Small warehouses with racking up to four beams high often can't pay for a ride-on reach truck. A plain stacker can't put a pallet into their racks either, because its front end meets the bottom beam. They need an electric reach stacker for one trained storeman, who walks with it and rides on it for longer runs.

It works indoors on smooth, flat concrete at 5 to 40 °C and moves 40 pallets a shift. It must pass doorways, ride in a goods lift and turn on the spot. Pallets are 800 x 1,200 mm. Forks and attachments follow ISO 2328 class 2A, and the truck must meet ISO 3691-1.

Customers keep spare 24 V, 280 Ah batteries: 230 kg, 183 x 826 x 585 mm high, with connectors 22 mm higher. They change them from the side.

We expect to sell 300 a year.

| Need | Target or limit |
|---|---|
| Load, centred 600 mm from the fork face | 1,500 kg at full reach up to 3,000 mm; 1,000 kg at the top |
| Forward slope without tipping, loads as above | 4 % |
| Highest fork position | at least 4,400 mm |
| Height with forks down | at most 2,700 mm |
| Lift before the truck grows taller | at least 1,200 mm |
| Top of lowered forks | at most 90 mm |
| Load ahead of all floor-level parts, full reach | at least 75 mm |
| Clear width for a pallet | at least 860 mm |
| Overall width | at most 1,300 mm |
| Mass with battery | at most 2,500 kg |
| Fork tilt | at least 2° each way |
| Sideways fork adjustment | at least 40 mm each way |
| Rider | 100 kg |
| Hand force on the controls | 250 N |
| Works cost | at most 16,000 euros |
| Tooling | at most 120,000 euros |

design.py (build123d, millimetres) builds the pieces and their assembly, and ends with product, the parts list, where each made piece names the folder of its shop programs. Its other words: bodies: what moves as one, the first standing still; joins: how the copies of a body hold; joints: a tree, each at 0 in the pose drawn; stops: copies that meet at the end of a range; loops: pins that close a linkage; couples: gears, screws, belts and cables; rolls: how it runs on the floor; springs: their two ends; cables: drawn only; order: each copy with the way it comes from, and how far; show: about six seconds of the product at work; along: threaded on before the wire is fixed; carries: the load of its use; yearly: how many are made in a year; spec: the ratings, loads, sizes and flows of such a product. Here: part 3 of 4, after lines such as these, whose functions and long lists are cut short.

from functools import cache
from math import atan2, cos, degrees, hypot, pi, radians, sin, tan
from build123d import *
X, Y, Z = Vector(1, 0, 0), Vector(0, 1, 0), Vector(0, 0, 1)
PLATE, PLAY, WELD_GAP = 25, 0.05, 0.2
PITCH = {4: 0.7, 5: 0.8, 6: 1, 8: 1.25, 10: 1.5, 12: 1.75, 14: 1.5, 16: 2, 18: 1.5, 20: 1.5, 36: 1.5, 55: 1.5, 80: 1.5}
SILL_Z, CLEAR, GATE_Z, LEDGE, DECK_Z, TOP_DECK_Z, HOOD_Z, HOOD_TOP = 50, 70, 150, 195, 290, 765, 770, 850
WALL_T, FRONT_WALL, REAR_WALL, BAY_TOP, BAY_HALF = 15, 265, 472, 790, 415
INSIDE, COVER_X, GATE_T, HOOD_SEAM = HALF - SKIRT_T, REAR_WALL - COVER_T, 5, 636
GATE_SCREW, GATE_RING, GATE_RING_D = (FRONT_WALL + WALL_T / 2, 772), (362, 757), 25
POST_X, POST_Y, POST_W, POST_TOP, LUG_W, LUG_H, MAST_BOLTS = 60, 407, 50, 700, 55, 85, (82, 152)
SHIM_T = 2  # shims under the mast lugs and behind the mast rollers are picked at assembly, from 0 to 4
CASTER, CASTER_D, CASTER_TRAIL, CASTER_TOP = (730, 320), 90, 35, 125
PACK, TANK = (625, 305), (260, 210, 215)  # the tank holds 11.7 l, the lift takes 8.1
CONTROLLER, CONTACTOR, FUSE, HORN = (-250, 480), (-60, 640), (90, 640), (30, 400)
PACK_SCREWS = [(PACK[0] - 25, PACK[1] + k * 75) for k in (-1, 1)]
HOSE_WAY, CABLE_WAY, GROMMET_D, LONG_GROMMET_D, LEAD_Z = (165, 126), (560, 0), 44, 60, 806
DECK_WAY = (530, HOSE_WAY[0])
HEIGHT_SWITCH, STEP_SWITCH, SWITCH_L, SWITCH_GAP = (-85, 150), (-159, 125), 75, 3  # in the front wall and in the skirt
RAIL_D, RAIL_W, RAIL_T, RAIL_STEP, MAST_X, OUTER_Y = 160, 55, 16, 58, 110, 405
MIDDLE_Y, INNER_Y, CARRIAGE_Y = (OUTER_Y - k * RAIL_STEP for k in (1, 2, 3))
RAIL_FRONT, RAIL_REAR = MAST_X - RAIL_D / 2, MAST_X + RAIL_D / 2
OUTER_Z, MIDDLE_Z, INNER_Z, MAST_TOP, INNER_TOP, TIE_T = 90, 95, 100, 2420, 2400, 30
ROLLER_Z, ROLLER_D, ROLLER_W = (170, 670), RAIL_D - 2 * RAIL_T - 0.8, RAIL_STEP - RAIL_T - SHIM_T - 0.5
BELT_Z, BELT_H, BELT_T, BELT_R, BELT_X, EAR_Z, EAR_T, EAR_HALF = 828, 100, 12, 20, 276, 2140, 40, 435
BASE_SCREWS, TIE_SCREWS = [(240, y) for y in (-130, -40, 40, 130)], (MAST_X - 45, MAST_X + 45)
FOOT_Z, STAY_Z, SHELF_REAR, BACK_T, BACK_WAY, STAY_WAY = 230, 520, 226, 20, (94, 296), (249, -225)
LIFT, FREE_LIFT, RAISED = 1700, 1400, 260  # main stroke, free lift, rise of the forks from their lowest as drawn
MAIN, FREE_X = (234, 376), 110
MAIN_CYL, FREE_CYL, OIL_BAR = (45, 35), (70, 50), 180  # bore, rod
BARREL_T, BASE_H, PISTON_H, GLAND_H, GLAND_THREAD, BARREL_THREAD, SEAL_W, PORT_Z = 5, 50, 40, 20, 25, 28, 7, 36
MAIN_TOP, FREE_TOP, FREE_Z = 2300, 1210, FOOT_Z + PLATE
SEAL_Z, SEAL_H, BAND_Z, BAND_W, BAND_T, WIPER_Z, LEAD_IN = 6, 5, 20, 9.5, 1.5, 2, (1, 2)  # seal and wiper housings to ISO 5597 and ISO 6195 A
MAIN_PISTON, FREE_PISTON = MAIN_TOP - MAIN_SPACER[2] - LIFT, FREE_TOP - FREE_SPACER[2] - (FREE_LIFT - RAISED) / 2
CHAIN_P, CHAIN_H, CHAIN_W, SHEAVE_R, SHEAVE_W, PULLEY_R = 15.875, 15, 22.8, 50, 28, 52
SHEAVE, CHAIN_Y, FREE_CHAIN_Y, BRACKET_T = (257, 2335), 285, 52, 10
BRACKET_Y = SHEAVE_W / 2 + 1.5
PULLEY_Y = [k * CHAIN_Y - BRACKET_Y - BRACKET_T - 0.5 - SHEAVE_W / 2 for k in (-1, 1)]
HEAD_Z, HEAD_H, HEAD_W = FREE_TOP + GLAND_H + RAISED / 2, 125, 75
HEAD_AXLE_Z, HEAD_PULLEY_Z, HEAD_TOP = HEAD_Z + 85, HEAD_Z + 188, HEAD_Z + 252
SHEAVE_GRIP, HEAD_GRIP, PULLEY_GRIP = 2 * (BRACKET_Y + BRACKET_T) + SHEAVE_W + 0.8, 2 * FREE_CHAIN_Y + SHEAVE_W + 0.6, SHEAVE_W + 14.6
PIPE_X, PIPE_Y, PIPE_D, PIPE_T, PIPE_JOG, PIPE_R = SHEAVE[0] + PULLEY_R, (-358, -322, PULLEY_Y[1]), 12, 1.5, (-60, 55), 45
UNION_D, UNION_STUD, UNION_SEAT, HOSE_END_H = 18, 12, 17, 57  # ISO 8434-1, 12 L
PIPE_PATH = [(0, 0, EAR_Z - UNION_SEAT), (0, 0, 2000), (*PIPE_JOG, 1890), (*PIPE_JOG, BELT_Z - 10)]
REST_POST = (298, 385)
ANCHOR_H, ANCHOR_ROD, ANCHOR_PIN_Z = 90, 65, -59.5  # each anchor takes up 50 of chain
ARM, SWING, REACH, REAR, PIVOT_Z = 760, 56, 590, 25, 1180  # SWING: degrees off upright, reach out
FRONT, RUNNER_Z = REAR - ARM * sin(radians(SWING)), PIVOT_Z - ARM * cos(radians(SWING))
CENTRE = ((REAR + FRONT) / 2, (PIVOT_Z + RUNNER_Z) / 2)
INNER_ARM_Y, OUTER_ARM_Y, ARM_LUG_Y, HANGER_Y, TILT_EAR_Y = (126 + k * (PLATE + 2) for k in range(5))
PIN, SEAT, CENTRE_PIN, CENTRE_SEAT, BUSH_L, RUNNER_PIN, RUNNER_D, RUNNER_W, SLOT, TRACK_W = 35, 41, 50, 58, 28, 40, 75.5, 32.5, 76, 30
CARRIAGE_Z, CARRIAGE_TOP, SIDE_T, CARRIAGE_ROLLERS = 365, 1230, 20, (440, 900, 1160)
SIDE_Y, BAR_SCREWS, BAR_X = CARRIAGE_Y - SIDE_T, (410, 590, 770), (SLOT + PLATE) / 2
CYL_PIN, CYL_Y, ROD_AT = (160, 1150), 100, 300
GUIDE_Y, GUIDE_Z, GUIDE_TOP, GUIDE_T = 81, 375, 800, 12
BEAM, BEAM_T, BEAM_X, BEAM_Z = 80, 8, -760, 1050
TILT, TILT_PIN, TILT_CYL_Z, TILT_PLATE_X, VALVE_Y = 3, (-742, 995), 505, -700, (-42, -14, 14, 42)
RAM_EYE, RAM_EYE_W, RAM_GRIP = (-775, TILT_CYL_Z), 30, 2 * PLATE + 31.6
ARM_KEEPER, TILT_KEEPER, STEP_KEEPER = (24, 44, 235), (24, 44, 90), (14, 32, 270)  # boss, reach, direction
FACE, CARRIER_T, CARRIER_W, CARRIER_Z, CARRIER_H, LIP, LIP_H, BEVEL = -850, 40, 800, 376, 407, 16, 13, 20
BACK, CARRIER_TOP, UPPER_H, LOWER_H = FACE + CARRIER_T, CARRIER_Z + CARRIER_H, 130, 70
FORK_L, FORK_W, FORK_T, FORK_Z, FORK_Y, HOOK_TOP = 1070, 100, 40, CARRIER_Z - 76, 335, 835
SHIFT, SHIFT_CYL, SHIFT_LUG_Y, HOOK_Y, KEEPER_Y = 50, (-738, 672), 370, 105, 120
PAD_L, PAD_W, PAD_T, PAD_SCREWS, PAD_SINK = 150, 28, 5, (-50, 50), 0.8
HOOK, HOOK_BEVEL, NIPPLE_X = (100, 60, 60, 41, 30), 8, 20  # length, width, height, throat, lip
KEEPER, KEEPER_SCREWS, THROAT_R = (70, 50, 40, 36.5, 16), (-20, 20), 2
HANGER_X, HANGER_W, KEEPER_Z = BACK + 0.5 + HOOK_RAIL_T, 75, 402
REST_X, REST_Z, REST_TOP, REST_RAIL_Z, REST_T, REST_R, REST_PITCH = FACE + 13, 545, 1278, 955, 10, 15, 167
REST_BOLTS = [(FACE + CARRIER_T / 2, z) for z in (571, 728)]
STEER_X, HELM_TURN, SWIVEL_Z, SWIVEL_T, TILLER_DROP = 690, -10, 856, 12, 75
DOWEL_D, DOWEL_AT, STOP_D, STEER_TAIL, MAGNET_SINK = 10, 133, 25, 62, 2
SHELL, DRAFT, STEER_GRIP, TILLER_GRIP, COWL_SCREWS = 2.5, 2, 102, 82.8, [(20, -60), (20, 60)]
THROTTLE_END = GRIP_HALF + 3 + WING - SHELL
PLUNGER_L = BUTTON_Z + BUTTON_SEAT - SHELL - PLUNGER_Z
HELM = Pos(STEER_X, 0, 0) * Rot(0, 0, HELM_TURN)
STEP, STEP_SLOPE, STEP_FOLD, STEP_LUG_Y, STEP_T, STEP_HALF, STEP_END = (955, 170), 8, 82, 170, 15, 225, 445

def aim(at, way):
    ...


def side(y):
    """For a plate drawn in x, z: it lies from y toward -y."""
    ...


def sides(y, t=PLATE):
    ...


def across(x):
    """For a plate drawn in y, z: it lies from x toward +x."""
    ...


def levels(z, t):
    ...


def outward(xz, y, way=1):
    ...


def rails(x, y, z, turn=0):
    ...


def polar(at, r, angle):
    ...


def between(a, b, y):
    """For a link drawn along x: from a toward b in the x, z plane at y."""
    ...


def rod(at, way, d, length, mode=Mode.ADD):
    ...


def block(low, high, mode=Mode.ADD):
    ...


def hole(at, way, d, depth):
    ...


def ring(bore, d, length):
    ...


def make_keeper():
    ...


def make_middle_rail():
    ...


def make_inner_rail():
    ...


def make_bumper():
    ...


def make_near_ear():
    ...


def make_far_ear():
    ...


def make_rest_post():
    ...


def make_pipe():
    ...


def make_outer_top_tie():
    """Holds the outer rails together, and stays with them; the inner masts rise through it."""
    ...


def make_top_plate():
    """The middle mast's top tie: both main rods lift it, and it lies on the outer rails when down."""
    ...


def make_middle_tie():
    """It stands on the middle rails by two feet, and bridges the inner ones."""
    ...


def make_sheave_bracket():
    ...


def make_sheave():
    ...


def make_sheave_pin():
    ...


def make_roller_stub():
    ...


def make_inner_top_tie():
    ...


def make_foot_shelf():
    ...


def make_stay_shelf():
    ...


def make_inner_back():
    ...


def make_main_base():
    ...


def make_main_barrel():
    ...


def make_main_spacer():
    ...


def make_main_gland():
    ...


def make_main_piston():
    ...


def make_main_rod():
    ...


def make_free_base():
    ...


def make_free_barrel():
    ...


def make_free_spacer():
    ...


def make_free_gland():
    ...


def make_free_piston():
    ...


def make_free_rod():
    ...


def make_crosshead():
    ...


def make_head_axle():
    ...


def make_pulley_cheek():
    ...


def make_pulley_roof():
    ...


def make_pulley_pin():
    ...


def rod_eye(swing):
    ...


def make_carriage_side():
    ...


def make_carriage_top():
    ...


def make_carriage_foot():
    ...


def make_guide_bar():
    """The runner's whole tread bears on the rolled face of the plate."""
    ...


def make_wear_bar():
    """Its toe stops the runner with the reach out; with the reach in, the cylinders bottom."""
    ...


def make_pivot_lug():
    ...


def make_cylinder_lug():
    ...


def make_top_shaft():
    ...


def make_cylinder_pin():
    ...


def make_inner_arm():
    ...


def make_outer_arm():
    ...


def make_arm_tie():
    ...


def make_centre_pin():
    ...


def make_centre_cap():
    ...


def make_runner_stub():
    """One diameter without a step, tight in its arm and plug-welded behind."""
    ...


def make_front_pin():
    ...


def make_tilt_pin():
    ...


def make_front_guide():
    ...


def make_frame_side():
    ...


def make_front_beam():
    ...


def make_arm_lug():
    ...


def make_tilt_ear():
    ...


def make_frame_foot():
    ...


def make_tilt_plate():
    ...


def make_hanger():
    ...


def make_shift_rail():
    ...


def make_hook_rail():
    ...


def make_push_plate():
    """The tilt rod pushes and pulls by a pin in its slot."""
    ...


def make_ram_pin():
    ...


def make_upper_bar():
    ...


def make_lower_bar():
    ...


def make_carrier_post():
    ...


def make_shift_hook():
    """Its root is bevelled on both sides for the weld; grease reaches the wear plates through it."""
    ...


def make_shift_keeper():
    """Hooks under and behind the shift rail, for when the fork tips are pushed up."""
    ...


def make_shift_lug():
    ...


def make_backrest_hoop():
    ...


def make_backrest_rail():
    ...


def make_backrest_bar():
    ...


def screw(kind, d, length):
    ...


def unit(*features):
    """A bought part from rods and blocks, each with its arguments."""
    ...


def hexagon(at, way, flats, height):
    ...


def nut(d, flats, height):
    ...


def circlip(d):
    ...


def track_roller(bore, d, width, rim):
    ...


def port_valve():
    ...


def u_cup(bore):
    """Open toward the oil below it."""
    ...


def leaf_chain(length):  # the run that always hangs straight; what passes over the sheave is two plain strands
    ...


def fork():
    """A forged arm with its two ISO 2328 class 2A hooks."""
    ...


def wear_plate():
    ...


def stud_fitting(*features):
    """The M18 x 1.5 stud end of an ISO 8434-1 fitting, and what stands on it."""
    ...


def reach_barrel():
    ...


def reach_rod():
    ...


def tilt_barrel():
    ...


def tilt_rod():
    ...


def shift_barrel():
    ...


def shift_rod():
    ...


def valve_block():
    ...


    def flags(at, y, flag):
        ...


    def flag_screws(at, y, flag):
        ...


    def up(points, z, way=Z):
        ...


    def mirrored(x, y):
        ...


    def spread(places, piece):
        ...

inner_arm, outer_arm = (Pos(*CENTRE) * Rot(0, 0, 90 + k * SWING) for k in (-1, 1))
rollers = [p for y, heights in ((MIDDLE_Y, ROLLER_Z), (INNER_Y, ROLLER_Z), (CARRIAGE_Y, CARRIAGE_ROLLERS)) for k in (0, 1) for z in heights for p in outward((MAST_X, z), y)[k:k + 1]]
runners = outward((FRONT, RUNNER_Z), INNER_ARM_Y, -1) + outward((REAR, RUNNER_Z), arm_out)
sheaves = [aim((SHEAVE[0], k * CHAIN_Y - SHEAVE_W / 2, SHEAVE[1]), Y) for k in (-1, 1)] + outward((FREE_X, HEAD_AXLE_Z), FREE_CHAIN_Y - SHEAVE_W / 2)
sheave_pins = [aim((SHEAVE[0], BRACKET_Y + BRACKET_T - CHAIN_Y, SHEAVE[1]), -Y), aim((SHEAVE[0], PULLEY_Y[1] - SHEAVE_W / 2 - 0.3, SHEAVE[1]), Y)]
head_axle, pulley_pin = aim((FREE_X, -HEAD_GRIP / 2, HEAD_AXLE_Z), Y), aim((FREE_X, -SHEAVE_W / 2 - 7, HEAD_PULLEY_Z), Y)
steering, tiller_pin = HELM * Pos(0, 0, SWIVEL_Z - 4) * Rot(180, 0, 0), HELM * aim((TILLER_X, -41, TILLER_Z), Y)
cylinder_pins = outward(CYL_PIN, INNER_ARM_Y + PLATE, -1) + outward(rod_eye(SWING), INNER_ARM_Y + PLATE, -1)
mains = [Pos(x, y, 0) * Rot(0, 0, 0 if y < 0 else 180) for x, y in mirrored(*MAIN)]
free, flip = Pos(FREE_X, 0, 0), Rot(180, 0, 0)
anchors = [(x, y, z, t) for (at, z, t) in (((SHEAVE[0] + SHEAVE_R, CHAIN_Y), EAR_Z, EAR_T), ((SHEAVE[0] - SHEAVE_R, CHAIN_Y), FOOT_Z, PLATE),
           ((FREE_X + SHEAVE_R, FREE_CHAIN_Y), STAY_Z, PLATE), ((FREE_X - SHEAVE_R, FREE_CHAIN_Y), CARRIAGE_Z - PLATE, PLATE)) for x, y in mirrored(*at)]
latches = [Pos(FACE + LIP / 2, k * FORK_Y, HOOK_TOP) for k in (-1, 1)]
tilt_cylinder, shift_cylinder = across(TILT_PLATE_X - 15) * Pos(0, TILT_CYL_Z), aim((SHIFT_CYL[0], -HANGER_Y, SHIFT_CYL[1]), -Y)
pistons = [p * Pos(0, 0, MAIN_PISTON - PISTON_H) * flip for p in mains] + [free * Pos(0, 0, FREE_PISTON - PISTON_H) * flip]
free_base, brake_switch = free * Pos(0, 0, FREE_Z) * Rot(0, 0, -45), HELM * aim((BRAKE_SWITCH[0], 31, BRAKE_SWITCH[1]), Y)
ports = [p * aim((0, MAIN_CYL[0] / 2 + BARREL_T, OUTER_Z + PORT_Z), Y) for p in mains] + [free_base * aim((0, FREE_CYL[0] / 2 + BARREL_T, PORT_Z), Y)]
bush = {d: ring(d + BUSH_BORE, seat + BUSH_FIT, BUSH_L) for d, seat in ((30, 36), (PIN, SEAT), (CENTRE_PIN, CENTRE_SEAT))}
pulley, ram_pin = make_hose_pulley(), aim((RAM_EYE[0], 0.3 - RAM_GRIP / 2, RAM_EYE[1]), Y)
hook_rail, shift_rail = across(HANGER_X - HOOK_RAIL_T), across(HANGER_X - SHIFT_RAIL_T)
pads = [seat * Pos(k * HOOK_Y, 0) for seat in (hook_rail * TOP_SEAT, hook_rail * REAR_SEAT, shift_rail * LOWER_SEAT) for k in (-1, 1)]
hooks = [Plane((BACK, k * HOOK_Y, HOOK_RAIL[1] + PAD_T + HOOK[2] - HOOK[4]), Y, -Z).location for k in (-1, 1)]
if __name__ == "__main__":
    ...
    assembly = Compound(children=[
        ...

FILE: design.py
        *spread(up([(x, k * (POST_Y + POST_W / 2)) for k in (-1, 1) for x in MAST_BOLTS], POST_TOP + SHIM_T + LUG_H), screw("ISO4762", 16, 110)),  # Mast bolt
        *spread(up(BASE_SCREWS, OUTER_Z), screw("ISO4762", 16, 40)),  # Sill screw
        *spread([across(RAIL_FRONT - 20) * Pos(k * (OUTER_Y - RAIL_W / 2), 0) for k in (-1, 1)], make_bumper()),  # Bumper
        levels(EAR_Z, EAR_T)[0] * make_near_ear(),  # Near ear
        levels(EAR_Z, EAR_T)[1] * make_far_ear(),  # Far ear

        Pos(*REST_POST, EAR_Z + EAR_T) * make_rest_post(),  # Rest post

        Pos(0, 0, MAST_TOP) * make_outer_top_tie(),  # Outer top tie
        *spread([Pos(PIPE_X, y, 0) for y in PIPE_Y], make_pipe()),  # Pipe
        *spread([Pos(PIPE_X, y, EAR_Z) * flip for y in PIPE_Y], stud_fitting((rod, (0, 0, 8), Z, UNION_D, 6), (hexagon, (0, 0, 14), Z, 22, 15), (hole, (0, 0, UNION_SEAT), Z, PIPE_D, 15))),  # Pipe union
        *spread([Pos(PIPE_X, y, EAR_Z + EAR_T) for y in PIPE_Y], stud_fitting((rod, (0, 0, 0), Z, 18, HOSE_END_H))),  # Hose end
        *spread([Pos(PIPE_X, y, 0) * Pos(PIPE_PATH[-1]) for y in PIPE_Y], unit((hexagon, (0, 0, 8), -Z, 22, 18), (rod, (0, 0, 0), -Z, 18, 40), (hole, (0, 0, 0), Z, PIPE_D, 8), (hole, (0, 0, 0), -Z, PIPE_D - 2 * PIPE_T, 40))),  # Foot union
        *spread(rails(MAST_X, MIDDLE_Y, MIDDLE_Z), make_middle_rail()),  # Middle rail
        Pos(0, 0, MAST_TOP) * make_top_plate(),  # Top plate
        Pos(0, 0, MIDDLE_Z) * make_middle_tie(),  # Middle tie
        *spread([Pos(0, k * CHAIN_Y, 0) * p for k in (-1, 1) for p in sides(BRACKET_Y, BRACKET_T)], make_sheave_bracket()),  # Sheave bracket
        *spread(sheave_pins, make_sheave_pin()),  # Sheave pin
        *spread(sheaves, make_sheave()),  # Sheave
        *spread(sheaves + [Pos(STEER_X, 0, z) for z in (TOP_DECK_Z - WALL_T, HOOD_TOP - BUSH_L)], bush[30]),  # Bush 30
        aim((SHEAVE[0], PULLEY_Y[0] - SHEAVE_W / 2, SHEAVE[1]), Y) * pulley,  # Black pulley
        *spread([aim((SHEAVE[0], PULLEY_Y[1] - SHEAVE_W / 2, SHEAVE[1]), Y), pulley_pin * Pos(0, 0, 7)], pulley),  # Hose pulley
        *spread([p * Pos(0, 0, SHEAVE_GRIP) for p in sheave_pins] + [head_axle * Pos(0, 0, HEAD_GRIP), pulley_pin * Pos(0, 0, PULLEY_GRIP), steering * Pos(0, 0, STEER_GRIP), ram_pin * Pos(0, 0, RAM_GRIP)], circlip(30)),  # Clip 30
        *spread(rails(MAST_X, INNER_Y, INNER_Z), make_inner_rail()),  # Inner rail
        Pos(0, 0, INNER_TOP) * make_inner_top_tie(),  # Inner top tie
        *spread(up([(x, k * (INNER_Y - RAIL_T / 2)) for k in (-1, 1) for x in TIE_SCREWS], INNER_TOP + 20), screw("ISO4762", 8, 35)),  # Tie screw
        Pos(0, 0, FOOT_Z) * make_foot_shelf(),  # Foot shelf
        Pos(0, 0, STAY_Z) * make_stay_shelf(),  # Stay shelf
        across(RAIL_REAR) * make_inner_back(),  # Inner back
        *spread([p * flip for p in rollers], make_roller_stub()),  # Roller stub
        *spread(rollers, ring(50.2, 62, SHIM_T)),  # Roller shim
        *spread([p * Pos(0, 0, SHIM_T) for p in rollers], track_roller(50, ROLLER_D, ROLLER_W, 34)),  # Mast roller
        *spread([Pos(x, y, z + t) for x, y, z, t in anchors], unit((rod, (0, 0, ANCHOR_ROD), -Z, 16, 2 * ANCHOR_ROD), (block, (-10, -13, ANCHOR_ROD), (10, 13, ANCHOR_H)), (hole, (-8, 0, ANCHOR_PIN_Z), X, 4, 16))),  # Chain anchor
        *spread([aim((x - 12, y, z + t + ANCHOR_PIN_Z), X) for x, y, z, t in anchors], ring(2.4, 4, 24)),  # Anchor pin
        *spread([p for x, y, z, t in anchors for p in (Pos(x, y, z + t), Pos(x, y, z) * flip)], nut(16, 24, 14.8)),  # Anchor nut
        *spread([Pos(x, y, z + t + ANCHOR_H) for x, y, z, t in anchors[:2]], leaf_chain(SHEAVE[1] - EAR_Z - EAR_T - ANCHOR_H)),  # Main chain
        *spread([Pos(x, y, z + t + ANCHOR_H) for x, y, z, t in anchors[4:6]], leaf_chain(HEAD_AXLE_Z - RAISED / 2 - STAY_Z - PLATE - ANCHOR_H)),  # Free chain

        *spread([p * Pos(0, 0, OUTER_Z) for p in mains], make_main_base()),  # Main base
        *spread([p * Pos(0, 0, OUTER_Z + BASE_H) for p in mains], make_main_barrel()),  # Main barrel
        *spread([p * Pos(0, 0, MAIN_TOP + GLAND_H) * flip for p in mains], make_main_gland()),  # Main gland
        *spread([p * Pos(0, 0, MAIN_TOP + GLAND_H - WIPER_Z - 5) for p in mains], ring(MAIN_CYL[1] - 1, MAIN_CYL[1] + 8, 5)),  # Main wiper
        *spread([p * Pos(0, 0, MAIN_PISTON - PISTON_H) for p in mains], make_main_piston()),  # Main piston
        *spread([p * Pos(0, 0, MAIN_PISTON - PISTON_H + SEAL_Z + 1) for p in mains], u_cup(MAIN_CYL[0])),  # Main seal
        *spread([p * Pos(0, 0, MAIN_PISTON - PISTON_H + BAND_Z) for p in mains], ring(MAIN_CYL[0] - 2 * BAND_T, MAIN_CYL[0] - PLAY, BAND_W)),  # Main band
        *spread([p * Pos(0, 0, MAIN_PISTON) for p in mains], make_main_spacer()),  # Main spacer
        *spread([p * Pos(0, 0, MAIN_PISTON - 6) for p in mains], make_main_rod()),  # Main rod
        *spread([p * Pos(0, 0, MAST_TOP + TIE_T) for p in mains], screw("ISO10642", 12, 50)),  # Rod screw
        free_base * make_free_base(),  # Free base
        free * Pos(0, 0, FREE_Z + BASE_H) * make_free_barrel(),  # Free barrel
        free * Pos(0, 0, FREE_TOP + GLAND_H) * flip * make_free_gland(),  # Free gland
        free * Pos(0, 0, FREE_TOP + GLAND_H - WIPER_Z - 5) * ring(FREE_CYL[1] - 1, FREE_CYL[1] + 8, 5),  # Free wiper
        free * Pos(0, 0, FREE_PISTON - PISTON_H) * make_free_piston(),  # Free piston
        free * Pos(0, 0, FREE_PISTON - PISTON_H + SEAL_Z + 1) * u_cup(FREE_CYL[0]),  # Free seal
        free * Pos(0, 0, FREE_PISTON - PISTON_H + BAND_Z) * ring(FREE_CYL[0] - 2 * BAND_T, FREE_CYL[0] - PLAY, BAND_W),  # Free band
        free * Pos(0, 0, FREE_PISTON) * make_free_spacer(),  # Free spacer
        free * Pos(0, 0, FREE_PISTON - 6) * make_free_rod(),  # Free rod
        *spread(pistons, ring(12.7, 19, 1.5)),  # Bonded seal
        *spread([p * Pos(0, 0, 1.5) for p in pistons], screw("ISO4762", 12, 55)),  # Piston screw
        *spread(ports, port_valve()),  # Port valve
        *spread([p * Pos(0, 0, CLEAR) * flip for p in mains], screw("ISO4762", 12, 35)),  # Base screw
        free * Pos(0, 0, FOOT_Z) * flip * screw("ISO4762", 12, 40),  # Foot screw
        free * Pos(0, 0, HEAD_Z) * make_crosshead(),  # Crosshead
        aim((FREE_X + FREE_CYL[1] / 2 - PLAY + 12, 0, HEAD_Z + 15), X) * screw("ISO4026", 10, 12),  # Head set screw
        head_axle * make_head_axle(),  # Head axle
        *spread(sides(SHEAVE_W / 2 + 1, 6), make_pulley_cheek()),  # Pulley cheek
        Pos(0, 0, HEAD_TOP) * make_pulley_roof(),  # Pulley roof
        pulley_pin * make_pulley_pin(),  # Pulley pin

        *spread(sides(SIDE_Y, SIDE_T), make_carriage_side()),  # Carriage side
        Pos(0, 0, CARRIAGE_TOP) * make_carriage_top(),  # Carriage top
        Pos(0, 0, CARRIAGE_Z - PLATE) * make_carriage_foot(),  # Carriage foot
        *spread([across(REAR + SLOT / 2) * Pos(k * (SIDE_Y - TRACK_W / 2), 0) for k in (-1, 1)], make_guide_bar()),  # Guide bar
        *spread([p * Pos(REAR - BAR_X, 0) for p in sides(SIDE_Y - SIDE_T, SIDE_T)], make_wear_bar()),  # Wear bar
        *spread([outward((REAR - BAR_X, z), CARRIAGE_Y)[k] for k in (0, 1) for z in BAR_SCREWS], screw("ISO4762", 10, 35)),  # Bar screw
        *spread(sides(INNER_ARM_Y - PLATE - 3.5), make_pivot_lug()),  # Pivot lug
        *spread(sides(INNER_ARM_Y), make_cylinder_lug()),  # Cylinder lug
        aim((REAR, -INNER_ARM_Y - PLATE, PIVOT_Z), Y) * make_top_shaft(),  # Top shaft
        *spread([aim((REAR + (PIN - PLAY) / 2 + 25, k * (INNER_ARM_Y - 3.5 - PLATE / 2), PIVOT_Z), X) for k in (-1, 1)], screw("ISO4026", 10, 25)),  # Shaft set screw
        *spread(cylinder_pins, make_cylinder_pin()),  # Cylinder pin
        *spread([p * Pos(0, 0, PLATE + 51) for p in cylinder_pins], circlip(25)),  # Clip 25
        *spread([between(CYL_PIN, rod_eye(SWING), k * (CYL_Y + 0.5)) for k in (-1, 1)], reach_barrel()),  # Reach barrel
        *spread([between(CYL_PIN, rod_eye(SWING), k * (CYL_Y + 0.5)) for k in (-1, 1)], reach_rod()),  # Reach rod
        *spread([p * inner_arm for p in sides(INNER_ARM_Y)], make_inner_arm()),  # Inner arm
        side(0) * inner_arm * Pos(0, 23, 0) * Rot(-90, 0, 0) * make_arm_tie(),  # Arm tie
        *spread([p * outer_arm for p in sides(OUTER_ARM_Y)], make_outer_arm()),  # Outer arm
        *spread([p for at, y in (((REAR, PIVOT_Z), INNER_ARM_Y - 1.5), ((FRONT, PIVOT_Z), OUTER_ARM_Y), (TILT_PIN, HANGER_Y)) for p in outward(at, y - 1.5)], bush[PIN]),  # Bush 35
        *spread(outward(CENTRE, OUTER_ARM_Y - 1.5), bush[CENTRE_PIN]),  # Bush 50
        *spread(outward(CENTRE, INNER_ARM_Y + PLATE, -1), make_centre_pin()),  # Centre pin
        *spread(outward(CENTRE, ARM_LUG_Y), make_centre_cap()),  # Centre cap
        *spread(outward(CENTRE, ARM_LUG_Y + 8), screw("ISO10642", 10, 25)),  # Cap screw
        *spread([p * flip for p in runners], make_runner_stub()),  # Runner stub
        *spread(runners, track_roller(RUNNER_PIN, RUNNER_D, RUNNER_W, 31)),  # Runner
        *spread(outward((FRONT, PIVOT_Z), ARM_LUG_Y + PLATE + 5, -1), make_front_pin()),  # Front pin
        *spread(outward(TILT_PIN, TILT_EAR_Y + PLATE + 5, -1), make_tilt_pin()),  # Tilt pin
        *spread(flags((FRONT, PIVOT_Z), ARM_LUG_Y + PLATE, ARM_KEEPER) + flags(TILT_PIN, TILT_EAR_Y + PLATE, TILT_KEEPER), make_keeper()),  # Keeper
        *spread(flag_screws((FRONT, PIVOT_Z), ARM_LUG_Y + PLATE, ARM_KEEPER) + flag_screws(TILT_PIN, TILT_EAR_Y + PLATE, TILT_KEEPER) + flag_screws(STEP, STEP_LUG_Y + STEP_T, STEP_KEEPER), screw("ISO7380", 8, 20)),  # Keeper screw
        *spread(rails(FRONT, GUIDE_Y, GUIDE_Z, 180), make_front_guide()),  # Front guide
        *spread(sides(GUIDE_Y - SIDE_T, SIDE_T), make_frame_side()),  # Frame side
        side(TILT_EAR_Y) * Pos(BEAM_X + BEAM / 2, BEAM_Z + BEAM / 2) * make_front_beam(),  # Front beam
        *spread(sides(ARM_LUG_Y), make_arm_lug()),  # Arm lug
        *spread(sides(TILT_EAR_Y), make_tilt_ear()),  # Tilt ear
        Pos(0, 0, GUIDE_Z) * make_frame_foot(),  # Frame foot
        across(TILT_PLATE_X) * make_tilt_plate(),  # Tilt plate
        tilt_cylinder * tilt_barrel(),  # Tilt barrel
        tilt_cylinder * tilt_rod(),  # Tilt rod
        ram_pin * make_ram_pin(),  # Ram pin
        *spread([tilt_cylinder * Pos(0, k * 60) * flip for k in (-1, 1)], screw("ISO4762", 10, 35)),  # Carrier screw
        Pos(BEAM_X + BEAM / 2, 0, BEAM_Z) * valve_block(),  # Valve block
        *spread(up(mirrored(BEAM_X + BEAM / 2, 30), BEAM_Z - 50, -Z), screw("ISO4762", 8, 60)),  # Valve screw

        *spread(sides(HANGER_Y), make_hanger()),  # Hanger
        shift_rail * make_shift_rail(),  # Shift rail
        hook_rail * make_hook_rail(),  # Hook rail
        *spread(pads, wear_plate()),  # Wear plate
        *spread([p * Pos(x, 0, PAD_T - PAD_SINK) for p in pads for x in PAD_SCREWS], screw("ISO10642", 5, 10)),  # Wear screw
        *spread(sides(RAM_EYE_W / 2 + 0.5), make_push_plate()),  # Push plate
        shift_cylinder * shift_barrel(),  # Shift barrel
        shift_cylinder * shift_rod(),  # Shift rod
        Pos(FACE, 0, CARRIER_TOP - UPPER_H) * Rot(0, 0, -90) * make_upper_bar(),  # Upper bar

        Pos(FACE, 0, CARRIER_Z + LOWER_H) * Rot(0, 0, -90) * Rot(0, 180, 0) * make_lower_bar(),  # Lower bar
        *spread(sides(CARRIER_W / 2 - PLATE), make_carrier_post()),  # Carrier post
        *spread(hooks, make_shift_hook()),  # Shift hook
        *spread([p * Pos(0, NIPPLE_X) * flip for p in hooks], unit((rod, (0, 0, 0), -Z, 6, 6), (hexagon, (0, 0, 0), Z, 7, 3), (rod, (0, 0, 3), Z, 6.5, 7))),  # Grease nipple

        *spread([Plane((BACK, k * KEEPER_Y, KEEPER_Z - (KEEPER[2] - KEEPER[4]) / 2), -Y, Z).location for k in (-1, 1)], make_shift_keeper()),  # Shift keeper
        *spread([aim((BACK + KEEPER[1], k * KEEPER_Y + y, KEEPER_Z), X) for k in (-1, 1) for y in KEEPER_SCREWS], screw("ISO4762", 10, 65)),  # Hook screw
        side(-SHIFT_LUG_Y) * make_shift_lug(),  # Shift lug
        aim((SHIFT_CYL[0], -SHIFT_LUG_Y - PLATE, SHIFT_CYL[1]), -Y) * screw("ISO4762", 12, 45),  # Shift screw
        Pos(BACK - 9, 0, CARRIER_TOP - LIP_H) * screw("ISO4762", 8, 16),  # Fork stop
        *spread(sides(FORK_Y - FORK_W / 2, FORK_W), fork()),  # Fork
        *spread(latches, unit((rod, (0, 0, 0), -Z, 20, 30), (hexagon, (0, 0, 0), Z, 22, 10), (hole, (0, 0, 10), -Z, 12.1, 40))),  # Latch body
        *spread(latches, unit((rod, (0, 0, 10), -Z, 12, HOOK_TOP - CARRIER_TOP + 18), (rod, (0, 0, 10), Z, 16, 14), (rod, (0, 0, 24), Z, 25, 10))),  # Latch pin
        across(REST_X) * make_backrest_hoop(),  # Backrest hoop
        Pos(0, 0, REST_RAIL_Z) * make_backrest_rail(),  # Backrest rail
        *spread([side((k - 1.5) * REST_PITCH + REST_T / 2) for k in range(4)], make_backrest_bar()),  # Backrest bar
        *spread([outward(at, CARRIER_W / 2 + REST_T)[k] for k in (0, 1) for at in REST_BOLTS], screw("ISO4017", 12, 30)),  # Backrest bolt
    ])


# ---------------------------------------------------------------- parts list
PIECES, COUNT = {}, {}


def listed(names, **words):
    """Enters pieces in the parts list; a number before a name is its count."""
    for name in names.split(", "):
        count, name = name.split(" ", 1) if name[0].isdigit() else (1, name)
        COUNT[name] = int(count)
        PIECES[name] = words if "bought" in words else {"folder": name.lower().replace(" ", "_"), **words}


def bought(names, what, finish="zinc steel", material="steel", **words):
    listed(names, bought=what, finish=finish, material=material, **words)


def thread(d, start, end, male=True, pitch=None, at=(0, 0, 0), way=Z):
    return {"male": male, "d": d, "pitch": pitch or PITCH[d], "from": list(Vector(at) + way * start), "to": list(Vector(at) + way * end)}


def each(names):
    """Copies: "Leg" is all of them, "Leg-1" one, "Runner-3..4" a run."""
    found = []
    for name in names.split(", "):
        piece, _, run = name.partition("-")
        run = [int(n) for n in run.split("..")] if run else [1, COUNT[piece]]
        found += [f"{piece}-{n}" for n in range(run[0], run[-1] + 1)]
    return found


def joined(kind, *lines):
    """Each line joins the pieces after its colon to the piece before it, near to near and far to far."""
    found = []
    for line in lines:
        host, guests = line.split(": ")
        for a, b in ((each(host), each(guest)) for guest in guests.split(", ")):
            n = max(len(a), len(b))
            found += [[b[k * len(b) // n], a[k * len(a) // n], kind] for k in range(n)]
    return found


def put(names, way, travel=1200, **words):
    """A step for each piece named; way "out" or "in" mirrors the move between near and far copies."""
    steps = []
    for copies in ([name] if name[0] == "@" else each(name) for name in names.split(", ")):
        half = len(copies) // 2
        moves = [(copies[:half], -Y), (copies[half:], Y)] if way == "out" else [(copies[:half], Y), (copies[half:], -Y)] if way == "in" else [(copies, way)]
        steps += [{"put": c, **({"path": w} if isinstance(w, list) else {"from": w, "travel": travel}), **words} for c, w in moves]
    return steps


def whole(names, way, travel=1200):
    """The parts of one bought unit go in together."""
    return [{"put": each(names), "from": way, "travel": travel}]


def group(name, *steps):
    return [{"group": name, "steps": sum(steps, [])}]


def anchored(n, way, travel=1200, chain=None, nut_way=-Z, pin_way=X, **words):
    anchor = whole(f"Chain anchor-{n}" + (f", {chain}" if chain else ""), Z)
    return group(f"anchor {n}", anchor, put(f"Anchor nut-{2 * n - 1}", -Z)) + put(f"@anchor {n}", way, travel, **words) + put(f"Anchor nut-{2 * n}", nut_way, 400) + put(f"Anchor pin-{n}", pin_way, 22)


def joint(name, kind, on, moves, at, axis, travel=None, **words):
    return {"name": name, "type": kind, "on": on, "moves": moves, "at": at, "axis": axis, **({"range": travel} if travel else {}), **words}


def stops(name, *ends):
    return [{"joint": name, "at": at, "between": each(pair)} for at, pair in ends]


def at(xz, y=0):
    return [xz[0], y, xz[1]]


def helm(x, y, z):
    return (HELM * Pos(x, y, z)).position


S355, S235, BLACK = "structural steel S355", "mild steel S235", "#17181a paint"
listed("Front wall, Rear wall, Battery floor, Drive deck, 2 Caster shelf, Rear post, Sill, 2 Mast post, 2 Post stay, 2 Leg gusset, 2 Rear gusset, 2 Leg, 4 Leg cheek, 2 Leg nose, "
       "2 Platform lug, Platform stop, Spring lug, 2 Outer rail, Mast base, Pipe stay, 2 Mast lug, 2 Bumper, Near ear, Far ear, Rest post, Outer top tie, 2 Middle rail, Top plate, Middle tie, "
       "4 Sheave bracket, 2 Inner rail, Inner top tie, Foot shelf, Stay shelf, Inner back, 2 Main base, 2 Main barrel, Free base, Free barrel, Crosshead, 2 Pulley cheek, Pulley roof, "
       "2 Carriage side, Carriage top, Carriage foot, 2 Pivot lug, 2 Cylinder lug, 2 Inner arm, Arm tie, 2 Outer arm, 2 Frame side, 2 Steering stop, Front beam, "
       "2 Arm lug, 2 Tilt ear, Frame foot, Tilt plate, 2 Hanger, Shift rail, Hook rail, Upper bar, Lower bar, 2 Carrier post, 2 Shift hook, 2 Shift keeper, Shift lug, 2 Platform arm", material=S355, finish=BLACK)
listed("Skirt, 2 Ballast, Mast belt, 2 Battery gate, Top deck, 4 Hood post, Steering tube, Swivel plate, 2 Swivel ear, 2 Tiller cheek, Tiller arm, Platform deck, Platform rim, Backrest hoop, Backrest rail, 4 Backrest bar", material=S235, finish=BLACK)
listed("Near cover, Far cover, Cover tongue", material="steel DC01", finish="#f29a00 paint")
listed("14 Roller stub, 4 Runner stub, 2 Centre pin, Steering shaft", material=S355, finish="steel")
listed("2 Small keeper, 4 Keeper, 2 Centre cap, 2 Platform pin", material=S355, finish="zinc steel")
listed("3 Pipe, 2 Mast shim", material=S235, finish="zinc steel")
listed("2 Main spacer, Free spacer", material=S235, finish="steel")
listed("4 Wheel axle, Tiller pin, 2 Sheave pin, Head axle, Pulley pin, 2 Front pin, 2 Tilt pin, Ram pin, 4 Cylinder pin", material="alloy steel 42CrMo4", finish="steel")
listed("2 Guide bar, 2 Push plate", material="wear steel 450 HB", finish=BLACK)
listed("2 Wear bar", material="wear steel 450 HB", finish="blackened steel")
listed("2 Front guide", material="steel C45", finish=BLACK)
listed("4 Sheave", material="steel C45", finish="blackened steel")
listed("2 Main rod, Free rod, Top shaft", material="hardened shaft steel", finish="chrome")
listed("2 Main gland, Free gland", material="ductile iron", finish=BLACK)
listed("2 Main piston, Free piston", material="ductile iron", finish="steel")
listed("Front hood, Rear hood", material="ABS", finish="#3a3d42 plastic")
listed("Front head shell, Rear head shell", material="PC-ABS", finish="#222326 plastic")
listed("Cowl", material="ABS", finish="#222326 plastic")
listed("Head cover", material="ABS", finish="#85878a plastic")
listed("Belly button", material="ABS", finish="#e8203c plastic")
listed("Near throttle wing, Far throttle wing", material="PA6-GF30", finish="#f2a000 plastic")
listed("2 Hose pulley", material="PA6", finish="#e4dfc8 plastic")
listed("Black pulley", material="PA6", finish="black plastic", folder="hose_pulley")
listed("Platform mat", material="rubber NR", finish="#8d8d90 plastic")
# Machine screws, castor stems and cylinder glands go in with thread locker; screws through plastics have a dry nylon patch instead.
for names, size in {"4 Frame screw, Foot screw": "ISO4762 M12x40", "Shift screw": "ISO4762 M12x45", "4 Sill screw": "ISO4762 M16x40", "8 Panel screw": "ISO4762 M6x16", "4 Cover screw, 6 Keeper screw": "ISO7380 M8x20",
                    "4 Hood screw": "ISO7380 M6x16", "4 Fan screw": "TAPPING 4.8x16", "3 Deck screw": "ISO4762 M8x30", "2 Wing screw, Button screw": "ISO7380 M4x8", "2 Sensor screw": "ISO4762 M6x80",
                    "8 Shell screw": "TAPPING 4.8x13", "6 Head screw": "ISO7380 M6x12", "10 Washer": "ISO7089 M6", "3 Rim screw": "ISO7380 M6x8", "4 Tie screw": "ISO4762 M8x35",
                    "16 Anchor nut": "ISO4032 M16", "2 Rod screw": "ISO10642 M12x50", "3 Piston screw": "ISO4762 M12x55", "2 Base screw, 2 Pack screw": "ISO4762 M12x35", "Head set screw": "ISO4026 M10x12",
                    "6 Bar screw, 2 Carrier screw": "ISO4762 M10x35", "2 Shaft set screw": "ISO4026 M10x25", "2 Cap screw": "ISO10642 M10x25", "2 Valve screw": "ISO4762 M8x60", "Fork stop": "ISO4762 M8x16",
                    "4 Hook screw": "ISO4762 M10x65", "12 Wear screw": "ISO10642 M5x10", "4 Cover pin": "ISO2338 5x16", "Front dowel": "ISO2338 10x80", "Rear dowel": "ISO2338 10x60",
                    "4 Backrest bolt": "ISO4017 M12x30", "Switch nut": "ISO4035 M8x1", "Cable gland": "GLAND M12", "Steering magnet": "MAGNET 10x3"}.items():  # the magnet is magnetised across
    listed(names, bought=size)
listed("4 Mast bolt", bought="ISO4762 M16x110", finish="zinc steel")
for name, size in (("Steering dowel", f"{DOWEL_D} x 50"), ("8 Anchor pin", "4 x 24")):  # drawn as driven in, without the slit
    bought(name, f"slotted spring pin ISO 8752 {size}", "blackened steel", "spring steel")
for count, d in ((5, 20), (4, 25), (6, 30)):
    bought(f"{count} Clip {d}", f"circlip DIN 471 {d}", "blackened steel", "spring steel", flexible=True)
for count, d, outside in ((6, 30, 36), (6, PIN, SEAT), (2, CENTRE_PIN, CENTRE_SEAT)):
    bought(f"{count} Bush {d}", f"graphite-plugged bronze bush {d} E7 x {outside} r6 x {BUSH_L}", "bronze", "bronze")
for n, name, (bore, rod_d) in ((2, "Main", MAIN_CYL), (1, "Free", FREE_CYL)):
    bought(f"{n} {name} seal", f"piston U-cup NBR {bore} x {bore - 2 * SEAL_H} x {SEAL_W}", "black rubber", "rubber NBR")
    bought(f"{n} {name} band", f"split piston guide ring {bore} x {BAND_T} x {BAND_W}", "bronze", "PTFE", flexible=True)  # drawn closed
    bought(f"{n} {name} wiper", f"rod wiper NBR {rod_d} x {rod_d + 8} x 5", "black rubber", "rubber NBR")
bought("3 Bonded seal", "bonded seal M12, 12.7 x 19 x 1.5, steel with NBR lip")
bought("3 Port valve", "hose-burst valve in a hose adaptor, M14 x 1.5 taper", grams=60, threads=[thread(14, 0, -11)])  # its thread is drawn parallel
bought("3 Grommet", f"rubber grommet {GROMMET_D} for {WALL_T} mm plate", "black rubber", "rubber NBR")
bought("2 Long grommet", f"rubber grommet {LONG_GROMMET_D} for {BACK_T} mm plate", "black rubber", "rubber NBR")
bought("2 Gate ring", f"push-in rubber grommet {GATE_RING_D} for {GATE_T} mm plate", "black rubber", "rubber NBR")
bought("14 Roller shim", f"pack of shim rings DIN 988 50 x 62, {SHIM_T} thick", "steel")
bought("6 Wear plate", f"graphite-plugged bronze wear plate {PAD_L} x {PAD_W} x {PAD_T}", "bronze", "bronze")
bought("2 Grease nipple", "grease nipple DIN 71412 A M6", threads=[thread(6, 0, -6)])
bought("Helm spring", "wave spring 31 x 38 x 0.8, 500 N", "steel", "spring steel", flexible=True)
bought("2 Fork", f"forged fork ISO 2328 class 2A, {FORK_W} x {FORK_T} x {FORK_L}, proof-loaded to ISO 2330", BLACK, "alloy steel 42CrMo4",
       threads=[thread(20, 0, 35, False, at=(FACE + LIP / 2, HOOK_TOP, FORK_W / 2), way=-Y)])
bought("2 Spring screw", "shoulder screw ISO 7379 10 x 20, M8", "blackened steel", threads=[thread(8, 0, -13)])
bought("4 Load wheel", "polyurethane load wheel 102 x 73 on two ball bearings", "#4a4230 plastic", grams=2300)
bought("2 Caster fork, 2 Caster stem, 2 Caster wheel", "sprung swivel castor 90 x 40, polyurethane, M16 stem", BLACK)
bought("Drive motor, Drive gearbox, Drive wheel", "drive unit 24 V 3.3 kW, spring brake, steering gearmotor with wheel-angle encoder and centre switch, wheel 260 x 105", "dark grey paint")
bought("Power pack", "hydraulic power pack 24 V 4 kW, 12 l tank; lift at 180 bar with check and lowering valves, 4/3 valve at 160 bar, a relief for each", "dark grey paint", grams=42000,
       threads=[thread(12, 0, 20, False, at=(x - PACK[0], y - PACK[1], 0)) for x, y in PACK_SCREWS])
bought("Controller", "traction, steering and pump controller 24 V 400 A", "aluminium", "aluminium", grams=4000)
bought("Contactor", "main contactor 24 V 400 A", "black plastic", "plastic", grams=800)
bought("Fuse", "main fuse 400 A and control fuse 10 A in a covered holder", "black plastic", "plastic", grams=200)
bought("Horn", "horn 24 V 20 W", "black plastic", "plastic", grams=200)
bought("Battery", "traction battery, lead-acid 24 V 280 Ah, in its tray, with insulated links and connector", BLACK, grams=230000)
bought("Fan", "fan 120 x 25, 24 V 4 W", "#77776c plastic", "plastic", grams=180)
bought("Fan guard", "wire fan guard 120", "chrome", grams=45)
bought("Battery gauge", "battery gauge and hour meter 24 V", "#3fae8c plastic", "plastic", grams=80, threads=[thread(22, 0, -15, pitch=1)])
bought("Load chart", "self-adhesive printed plate 110 x 150 x 1: at 600 mm, 1,500 kg up to 3,300 mm of lift, 1,000 kg above", "aluminium", "aluminium")
bought("Emergency stop", "emergency stop switch 22 mm", "red plastic", "plastic", grams=80, threads=[thread(22, 0, -15, pitch=1)])
bought("Key switch", "key switch 22 mm", "black plastic", "plastic", grams=70, threads=[thread(22, 0, -15, pitch=1)])
bought("3 Panel nut", "panel nut M22 x 1", "black plastic", "plastic", grams=4, threads=[thread(22, 0, 6, False, 1)])
bought("Steering sensor", "two-channel contactless angle sensor 24 V, for a magnet on the shaft's end", "black plastic", "plastic", grams=120)
bought("Brake switch", "inductive proximity switch M8 x 1, 24 V, 3 mm range", grams=10, threads=[thread(8, 0, 30, pitch=1)])
# The first switch slows the truck to a creep once the middle mast has left it. With the platform down, the second allows travel only while the mat feels a rider.
bought("2 Proximity switch", f"inductive proximity switch M12 x 1 x {SWITCH_L}, 24 V, 4 mm range", grams=30, threads=[thread(12, 0, SWITCH_L, pitch=1)])
bought("4 Proximity nut", "lock nut M12 x 1, 17 across, 4 high", grams=4, threads=[thread(12, 0, 4, False, 1)])
bought("Switch mat", "pressure-sensitive switch mat 24 V, cut to size", "black plastic", "plastic", grams=500)
bought("Keypad", "self-adhesive sealed keypad, 9 keys, 24 V", "black plastic", "plastic", grams=25)
bought("Tiller module, Throttle shaft, Belly plunger", "sealed tiller control module 24 V, self-centring throttle and belly switch", "black plastic", "plastic")
bought("Tiller spring", "gas spring 700 N, 60 stroke", BLACK, grams=180)
bought("Platform spring", "gas spring 450 N, 65 stroke", BLACK, grams=180)
bought("3 Pipe union", "male stud coupling 12 L, M18 x 1.5", grams=75, threads=[thread(UNION_D, 0, -UNION_STUD)])
bought("3 Hose end", "crimped hose end with a male stud M18 x 1.5", grams=75, threads=[thread(UNION_D, 0, -UNION_STUD)])
bought("3 Foot union", "straight union 12 L with hose ferrule", grams=90)
bought("14 Mast roller", "combined mast roller bearing 127.2 x 50, sealed", "steel", grams=2900)
bought("4 Runner", "track roller bearing 75.5 x 40, sealed", "steel", grams=750)
bought("8 Chain anchor, 2 Main chain, 2 Free chain", "leaf chain LH1044 with M16 anchors", "#55524c paint")
bought("2 Reach barrel, 2 Reach rod", "double-acting hydraulic cylinder 40/20 x 100 with pilot check valves", BLACK, grams=1600)
bought("Tilt barrel, Tilt rod", "flanged double-acting hydraulic cylinder 60/30 x 52, rod eye, with pilot check valves", BLACK)
bought("Shift barrel, Shift rod", "double-acting hydraulic cylinder 50/25 x 100, M36 nose, with pilot check valves", BLACK, grams=1900)
bought("Valve block", "solenoid selector valve 24 V for reach, tilt and side shift, with flow controls", grams=3200)
bought("2 Latch body, 2 Latch pin", "spring index plunger M20 x 1.5, 12 mm pin", grams=80)
for name, more in {"Drive motor": {"grams": 48000}, "Drive gearbox": {"grams": 18000}, "Caster stem": {"threads": [thread(16, CASTER_TOP, CASTER_TOP + 20)]}, "Caster wheel": {"finish": "#b89a55 plastic", "grams": 600}, "Drive wheel": {"finish": "#4a4230 plastic", "grams": 14000},
                   "Chain anchor": {"threads": [thread(16, ANCHOR_ROD, -ANCHOR_ROD)]}, "Latch body": {"threads": [thread(20, 0, -30)]}, "Shift barrel": {"threads": [thread(36, 0, PLATE)]},
                   "Shift rod": {"finish": "chrome", "grams": 1250, "threads": [thread(12, SHIFT_LUG_Y - HANGER_Y, SHIFT_LUG_Y - HANGER_Y - 26, False)]}, "Reach rod": {"finish": "chrome"}, "Tilt rod": {"finish": "chrome"},
                   "Belly plunger": {"material": "steel", "threads": [thread(4, PLUNGER_L, PLUNGER_L - 8, False)]},
                   "Throttle shaft": {"material": "steel", "threads": [thread(4, THROTTLE_END, THROTTLE_END - 8, False, way=Y * k) for k in (-1, 1)]},
                   "Main barrel": {"threads": [thread(55, MAIN_TOP - OUTER_Z - BASE_H, MAIN_TOP - OUTER_Z - BASE_H - BARREL_THREAD)]}, "Main gland": {"threads": [thread(55, GLAND_H + GLAND_THREAD, GLAND_H + 4, False)]},
                   "Free barrel": {"threads": [thread(80, FREE_TOP - FREE_Z - BASE_H, FREE_TOP - FREE_Z - BASE_H - BARREL_THREAD)]}, "Free gland": {"threads": [thread(80, GLAND_H + GLAND_THREAD, GLAND_H + 4, False)]}}.items():
    PIECES[name] = {**PIECES[name], **more}

BODIES = {
    "frame": "Skirt",
    "middle mast": "Middle rail, Top plate, Middle tie, Sheave bracket, Sheave pin, Clip 30-1..2, Roller stub-1..4, Roller shim-1..4, Mast roller-1..4, Main rod, Main piston, Main seal, Main band, Main spacer, Rod screw, Piston screw-1..2, Bonded seal-1..2",
    "inner mast": "Inner rail, Inner top tie, Tie screw, Foot shelf, Stay shelf, Inner back, Roller stub-5..8, Roller shim-5..8, Mast roller-5..8, Chain anchor-3..6, Anchor pin-3..6, Anchor nut-5..12, Free chain, Free base, Free barrel, Free gland, Free wiper, Foot screw, Port valve-3, Long grommet-2",
    "free ram": "Free rod, Free piston, Free seal, Free band, Free spacer, Piston screw-3, Bonded seal-3, Crosshead, Head set screw, Head axle, Pulley cheek, Pulley roof, Pulley pin, Clip 30-3..4",
    "carriage": "Carriage side, Carriage top, Carriage foot, Guide bar, Wear bar, Bar screw, Pivot lug, Cylinder lug, Top shaft, Shaft set screw, Cylinder pin-1..2, Clip 25-1..2, Roller stub-9..14, Roller shim-9..14, Mast roller-9..14, Chain anchor-7..8, Anchor pin-7..8, Anchor nut-13..16",
    "inner arms": "Inner arm, Arm tie, Bush 35-1..2, Centre pin, Centre cap, Cap screw, Cylinder pin-3..4, Clip 25-3..4, Runner stub-1..2, Runner-1..2",
    **{f"outer arm {n}": f"Outer arm-{n}, Bush 35-{n + 2}, Bush 50-{n}, Runner stub-{n + 2}, Runner-{n + 2}" for n in (1, 2)},
    "front frame": "Front guide, Frame side, Front beam, Arm lug, Tilt ear, Frame foot, Tilt plate, Tilt barrel, Carrier screw, Valve block, Valve screw, Front pin, Tilt pin, Keeper, Keeper screw-1..4",
    "tilt rod": "Tilt rod, Ram pin, Clip 30-6",
    "tilt frame": "Hanger, Bush 35-5..6, Shift rail, Hook rail, Wear plate, Wear screw, Push plate, Shift barrel",
    "carrier": "Upper bar, Lower bar, Carrier post, Shift hook, Grease nipple, Shift keeper, Hook screw, Shift lug, Shift screw, Shift rod, Fork stop, Backrest hoop, Backrest rail, Backrest bar, Backrest bolt",
    "swivel": "Steering shaft, Steering dowel, Steering magnet, Brake switch, Switch nut, Clip 30-5, Swivel plate, Swivel ear, Cowl, Head screw-5..6, Washer-9..10, Tiller pin, Clip 20-5, Front dowel, Tiller spring",
    "tiller": "Tiller cheek, Tiller arm, Rear dowel, Front head shell, Rear head shell, Head screw-1..4, Washer-5..8, Shell screw, Head cover, Tiller module, Keypad",
    "throttle": "Throttle shaft, Near throttle wing, Far throttle wing, Wing screw",
    "belly button": "Belly plunger, Belly button, Button screw",
    "platform": "Platform arm, Platform deck, Platform rim, Rim screw, Switch mat, Platform mat, Spring screw-2",
    "drive gearbox": "Drive gearbox", "drive wheel": "Drive wheel",
    "pulley 1": "Black pulley", "pulley 2": "Hose pulley-1", "pulley 3": "Hose pulley-2",
    **{f"fork {n}": f"Fork-{n}, Latch body-{n}" for n in (1, 2)},
    **{f"sheave {n}": f"Sheave-{n}, Bush 30-{n}" for n in (1, 2, 3, 4)},
    **{f"{name.lower()} {n}": f"{name}-{n}" for name in ("Reach barrel", "Reach rod", "Latch pin", "Caster fork", "Caster wheel", "Load wheel") for n in range(1, COUNT[name] + 1)},
}
SIDES = ((1, -1), (2, 1))
REACH_WAY = (Vector(*at(rod_eye(SWING))) - Vector(*at(CYL_PIN))).normalized()
HELM_X, HELM_Y = (helm(*v) - helm(0, 0, 0) for v in (X, Y))
FORK_IN, FORK_OUT = FORK_Y - FORK_W / 2 - 6.5, CARRIER_W / 2 - FORK_Y - FORK_W / 2
FREE_RANGE = [-RAISED / 2, (FREE_LIFT - RAISED) / 2]


def lead(d, finish, *stops, body="frame"):
    """A cable or hose through points; a name among them changes the body that carries the next ones."""
    points = []
    for stop in stops:
        body = stop if isinstance(stop, str) else body
        points += [] if isinstance(stop, str) else [(body, Vector(*stop[:3]), stop[3:])]
    ways = [way[0] if way else (points[min(k + 1, len(points) - 1)][1] - points[max(k - 1, 0)][1]).normalized() for k, (_, _, way) in enumerate(points)]
    return {"d": d, "finish": finish, "through": [[b, p, way] for (b, p, _), way in zip(points, ways)]}


def bent(r, *corners):
    """Points for a lead that runs straight from corner to corner, and turns each on a radius r."""
    corners = [Vector(*corner) for corner in corners]
    ways = [(b - a).normalized() for a, b in zip(corners, corners[1:])]
    points = [(*corners[0], ways[0])]
    for corner, u, v in zip(corners[1:], ways, ways[1:]):
        half = radians(u.get_angle(v) / 2)
        middle = corner + (v - u).normalized() * (r / cos(half) - r)
        points += [(*(corner - u * r * tan(half)), u), (*middle, (u + v).normalized()), (*(corner + v * r * tan(half)), v)]
    return [*points, (*corners[-1], ways[-1])]


def over(body, x, y, z, r):
    """Up the rear of a sheave or pulley and down its front."""
    return body, *[(*at(polar((x, z), r, a), y), Z.rotate(Axis.Y, -a)) for a in range(0, 181, 45)]

def down_carriage(x, y, r):
    """From the head pulley down and forward; the bend stays under the pulley at full free lift."""
    z = HEAD_PULLEY_Z - FREE_RANGE[1] - 25
    return bent(r, (x, y, z + 5), (x, y, z - r), (x - r - 5, y, z - r))


def under_barrel(k, along, down):
    return Vector(*at(CYL_PIN, k * CYL_Y)) + REACH_WAY * along + REACH_WAY.cross(Y) * down


CHAIN, HOSE, RED, WIRE = "#55524c paint", "black rubber", "red rubber", "black rubber"
PANEL_X, UNION_TOP, FREE_HOSE_X = REAR_WALL + WALL_T, EAR_Z + EAR_T + HOSE_END_H, FREE_X + PULLEY_R
MANIFOLD_Y, MANIFOLD_Z = PACK[1] - 65, DECK_Z + TANK[2] + 28

LIFT_HOSE_R, FEED_HOSE_R, TWIN_HOSE_R, POWER_R, SIGNAL_R = 65, 75, 55, 45, 20  # off the pulleys, hoses bend on 5 diameters and cables on 3
LUG_X, CONTROLLER_SIDE, CONTROLLER_TOP = PANEL_X + 65, CONTROLLER[0] + 100, CONTROLLER[1] + 118
INTO_SHAFT = bent(SIGNAL_R, helm(-28, 0, 737.5), helm(3, 0, 737.5), helm(3, 0, 770))
TO_MAST = [(*DECK_WAY, 360), (*DECK_WAY, HOSE_WAY[1])]
UP_MAST = [(STAY_WAY[0], HOSE_WAY[0], z) for z in (HOSE_WAY[1] - 22, 260)]
FROM_PACK = [*[(PACK[0] - 45, y, MANIFOLD_Z) for y in (MANIFOLD_Y, DECK_WAY[1])], *TO_MAST]
TO_SWITCHES = [(LUG_X, CONTROLLER_SIDE, 500, Y), (DECK_WAY[0], 100, 500, Y), (*DECK_WAY, 440, -Z)]
PIPE_FEET = [(PIPE_X + PIPE_JOG[0], y + PIPE_JOG[1], PIPE_PATH[-1][2] - 40) for y in PIPE_Y]
VALVE_PORTS = [(BEAM_X + BEAM / 2 + 25, y, BEAM_Z - 100) for y in VALVE_Y]
FRONT_PORTS = [(BEAM_X + BEAM / 2 - 20, y, BEAM_Z - 65, -Z) for y in VALVE_Y]
CABLES = [
    # lift chains, two strands of plates each
    *[lead(12, CHAIN, (SHEAVE[0] + SHEAVE_R, y, SHEAVE[1] - 18, Z), *over("middle mast", SHEAVE[0], y, SHEAVE[1], SHEAVE_R), "inner mast", (SHEAVE[0] - SHEAVE_R, y, FREE_Z + ANCHOR_H, -Z))
      for y in (k * CHAIN_Y + i for k in (-1, 1) for i in (-5, 5))],
    *[lead(12, CHAIN, "inner mast", (FREE_X + SHEAVE_R, y, HEAD_AXLE_Z - RAISED / 2 - 15, Z), *over("free ram", FREE_X, y, HEAD_AXLE_Z, SHEAVE_R), "carriage", (FREE_X - SHEAVE_R, y, CARRIAGE_Z + ANCHOR_H, -Z))
      for y in (k * FREE_CHAIN_Y + i for k in (-1, 1) for i in (-5, 5))],
    # oil: the lift line is teed to both main cylinders and the far pipe; the 4/3 valve feeds the near pipes; hoses that share a way are drawn on one line
    *[lead(13, HOSE, *bent(LIFT_HOSE_R, *FROM_PACK, (MAIN[0], *HOSE_WAY), (MAIN[0], k * (MAIN[1] - 56), OUTER_Z + PORT_Z))) for k in (-1, 1)],
    *[lead(13, HOSE, *bent(LIFT_HOSE_R, *FROM_PACK, *UP_MAST, (*foot[:2], 560), foot)) for foot in PIPE_FEET],
    lead(15, HOSE, (PIPE_X, PIPE_Y[2], UNION_TOP, Z), *over("middle mast", SHEAVE[0], PULLEY_Y[1], SHEAVE[1], PULLEY_R + 2), "inner mast", (219, PULLEY_Y[1], 580, -Z),
         *bent(FEED_HOSE_R, (223, PULLEY_Y[1], 420), *[(*xy, FREE_Z + PORT_Z) for xy in ((223, PULLEY_Y[1]), (223, 223 - FREE_X), polar((FREE_X, 0), 69, 45))])),
    # twin hose over both pulleys and between the scissor arms to the selector valve
    *[lead(11, HOSE, (PIPE_X, PIPE_Y[n - 1], UNION_TOP, Z), *over("middle mast", SHEAVE[0], PULLEY_Y[0] + 6 * k, SHEAVE[1], PULLEY_R), "inner mast", (205, PULLEY_Y[0] + 6 * k, 600, -Z),
           (222, -295 + 3 * k, 480 + 6 * k), *bent(TWIN_HOSE_R, (222, -215, 440 + 6 * k), (218, 50 - 6 * k, 440 + 6 * k), (216, 50 - 6 * k, 580)), (FREE_HOSE_X + 25, 50 - 10 * k, 900, Z)) for n, k in SIDES],
    *[lead(12, "zinc steel", "inner mast", (FREE_HOSE_X + 25, 50 + 10 * k, 900, Z), (FREE_HOSE_X, 12 * k, 1005, Z)) for _, k in SIDES],
    *[lead(18, "zinc steel", "inner mast", (FREE_HOSE_X, 12 * k, 1005, Z), (FREE_HOSE_X, 12 * k, 1100, Z)) for _, k in SIDES],
    *[lead(11, HOSE, "inner mast", (FREE_HOSE_X, 12 * k, 1100, Z), *over("free ram", FREE_X, 6 * k, HEAD_PULLEY_Z, PULLEY_R), "carriage", *down_carriage(58, 6 * k, TWIN_HOSE_R),
           "front frame", *bent(TWIN_HOSE_R, (-635, VALVE_Y[n], 890), (*VALVE_PORTS[n][:2], 890), VALVE_PORTS[n])) for n, k in SIDES],
    # from the selector valve: one port is teed to the cap ends of both reach cylinders, one to their rod ends; then tilt and side shift
    *[lead(11, HOSE, "front frame", (*VALVE_PORTS[port], -Z), (-630, VALVE_Y[port], 850, X), "inner arms", (-190, (CYL_Y - 4 * port) * k, 930),
           f"reach barrel {n}", (*under_barrel(k, along + 45, 70), -REACH_WAY), (*under_barrel(k, along, 24), Y.cross(REACH_WAY))) for n, k in SIDES for port, along in ((0, 45), (3, 190))],
    *[lead(11, HOSE, "front frame", FRONT_PORTS[port], (x - 20, VALVE_Y[port] / 2, 700, -Z), (x, 0, TILT_CYL_Z + 40, -Z)) for port, x in ((2, -600), (3, -645))],
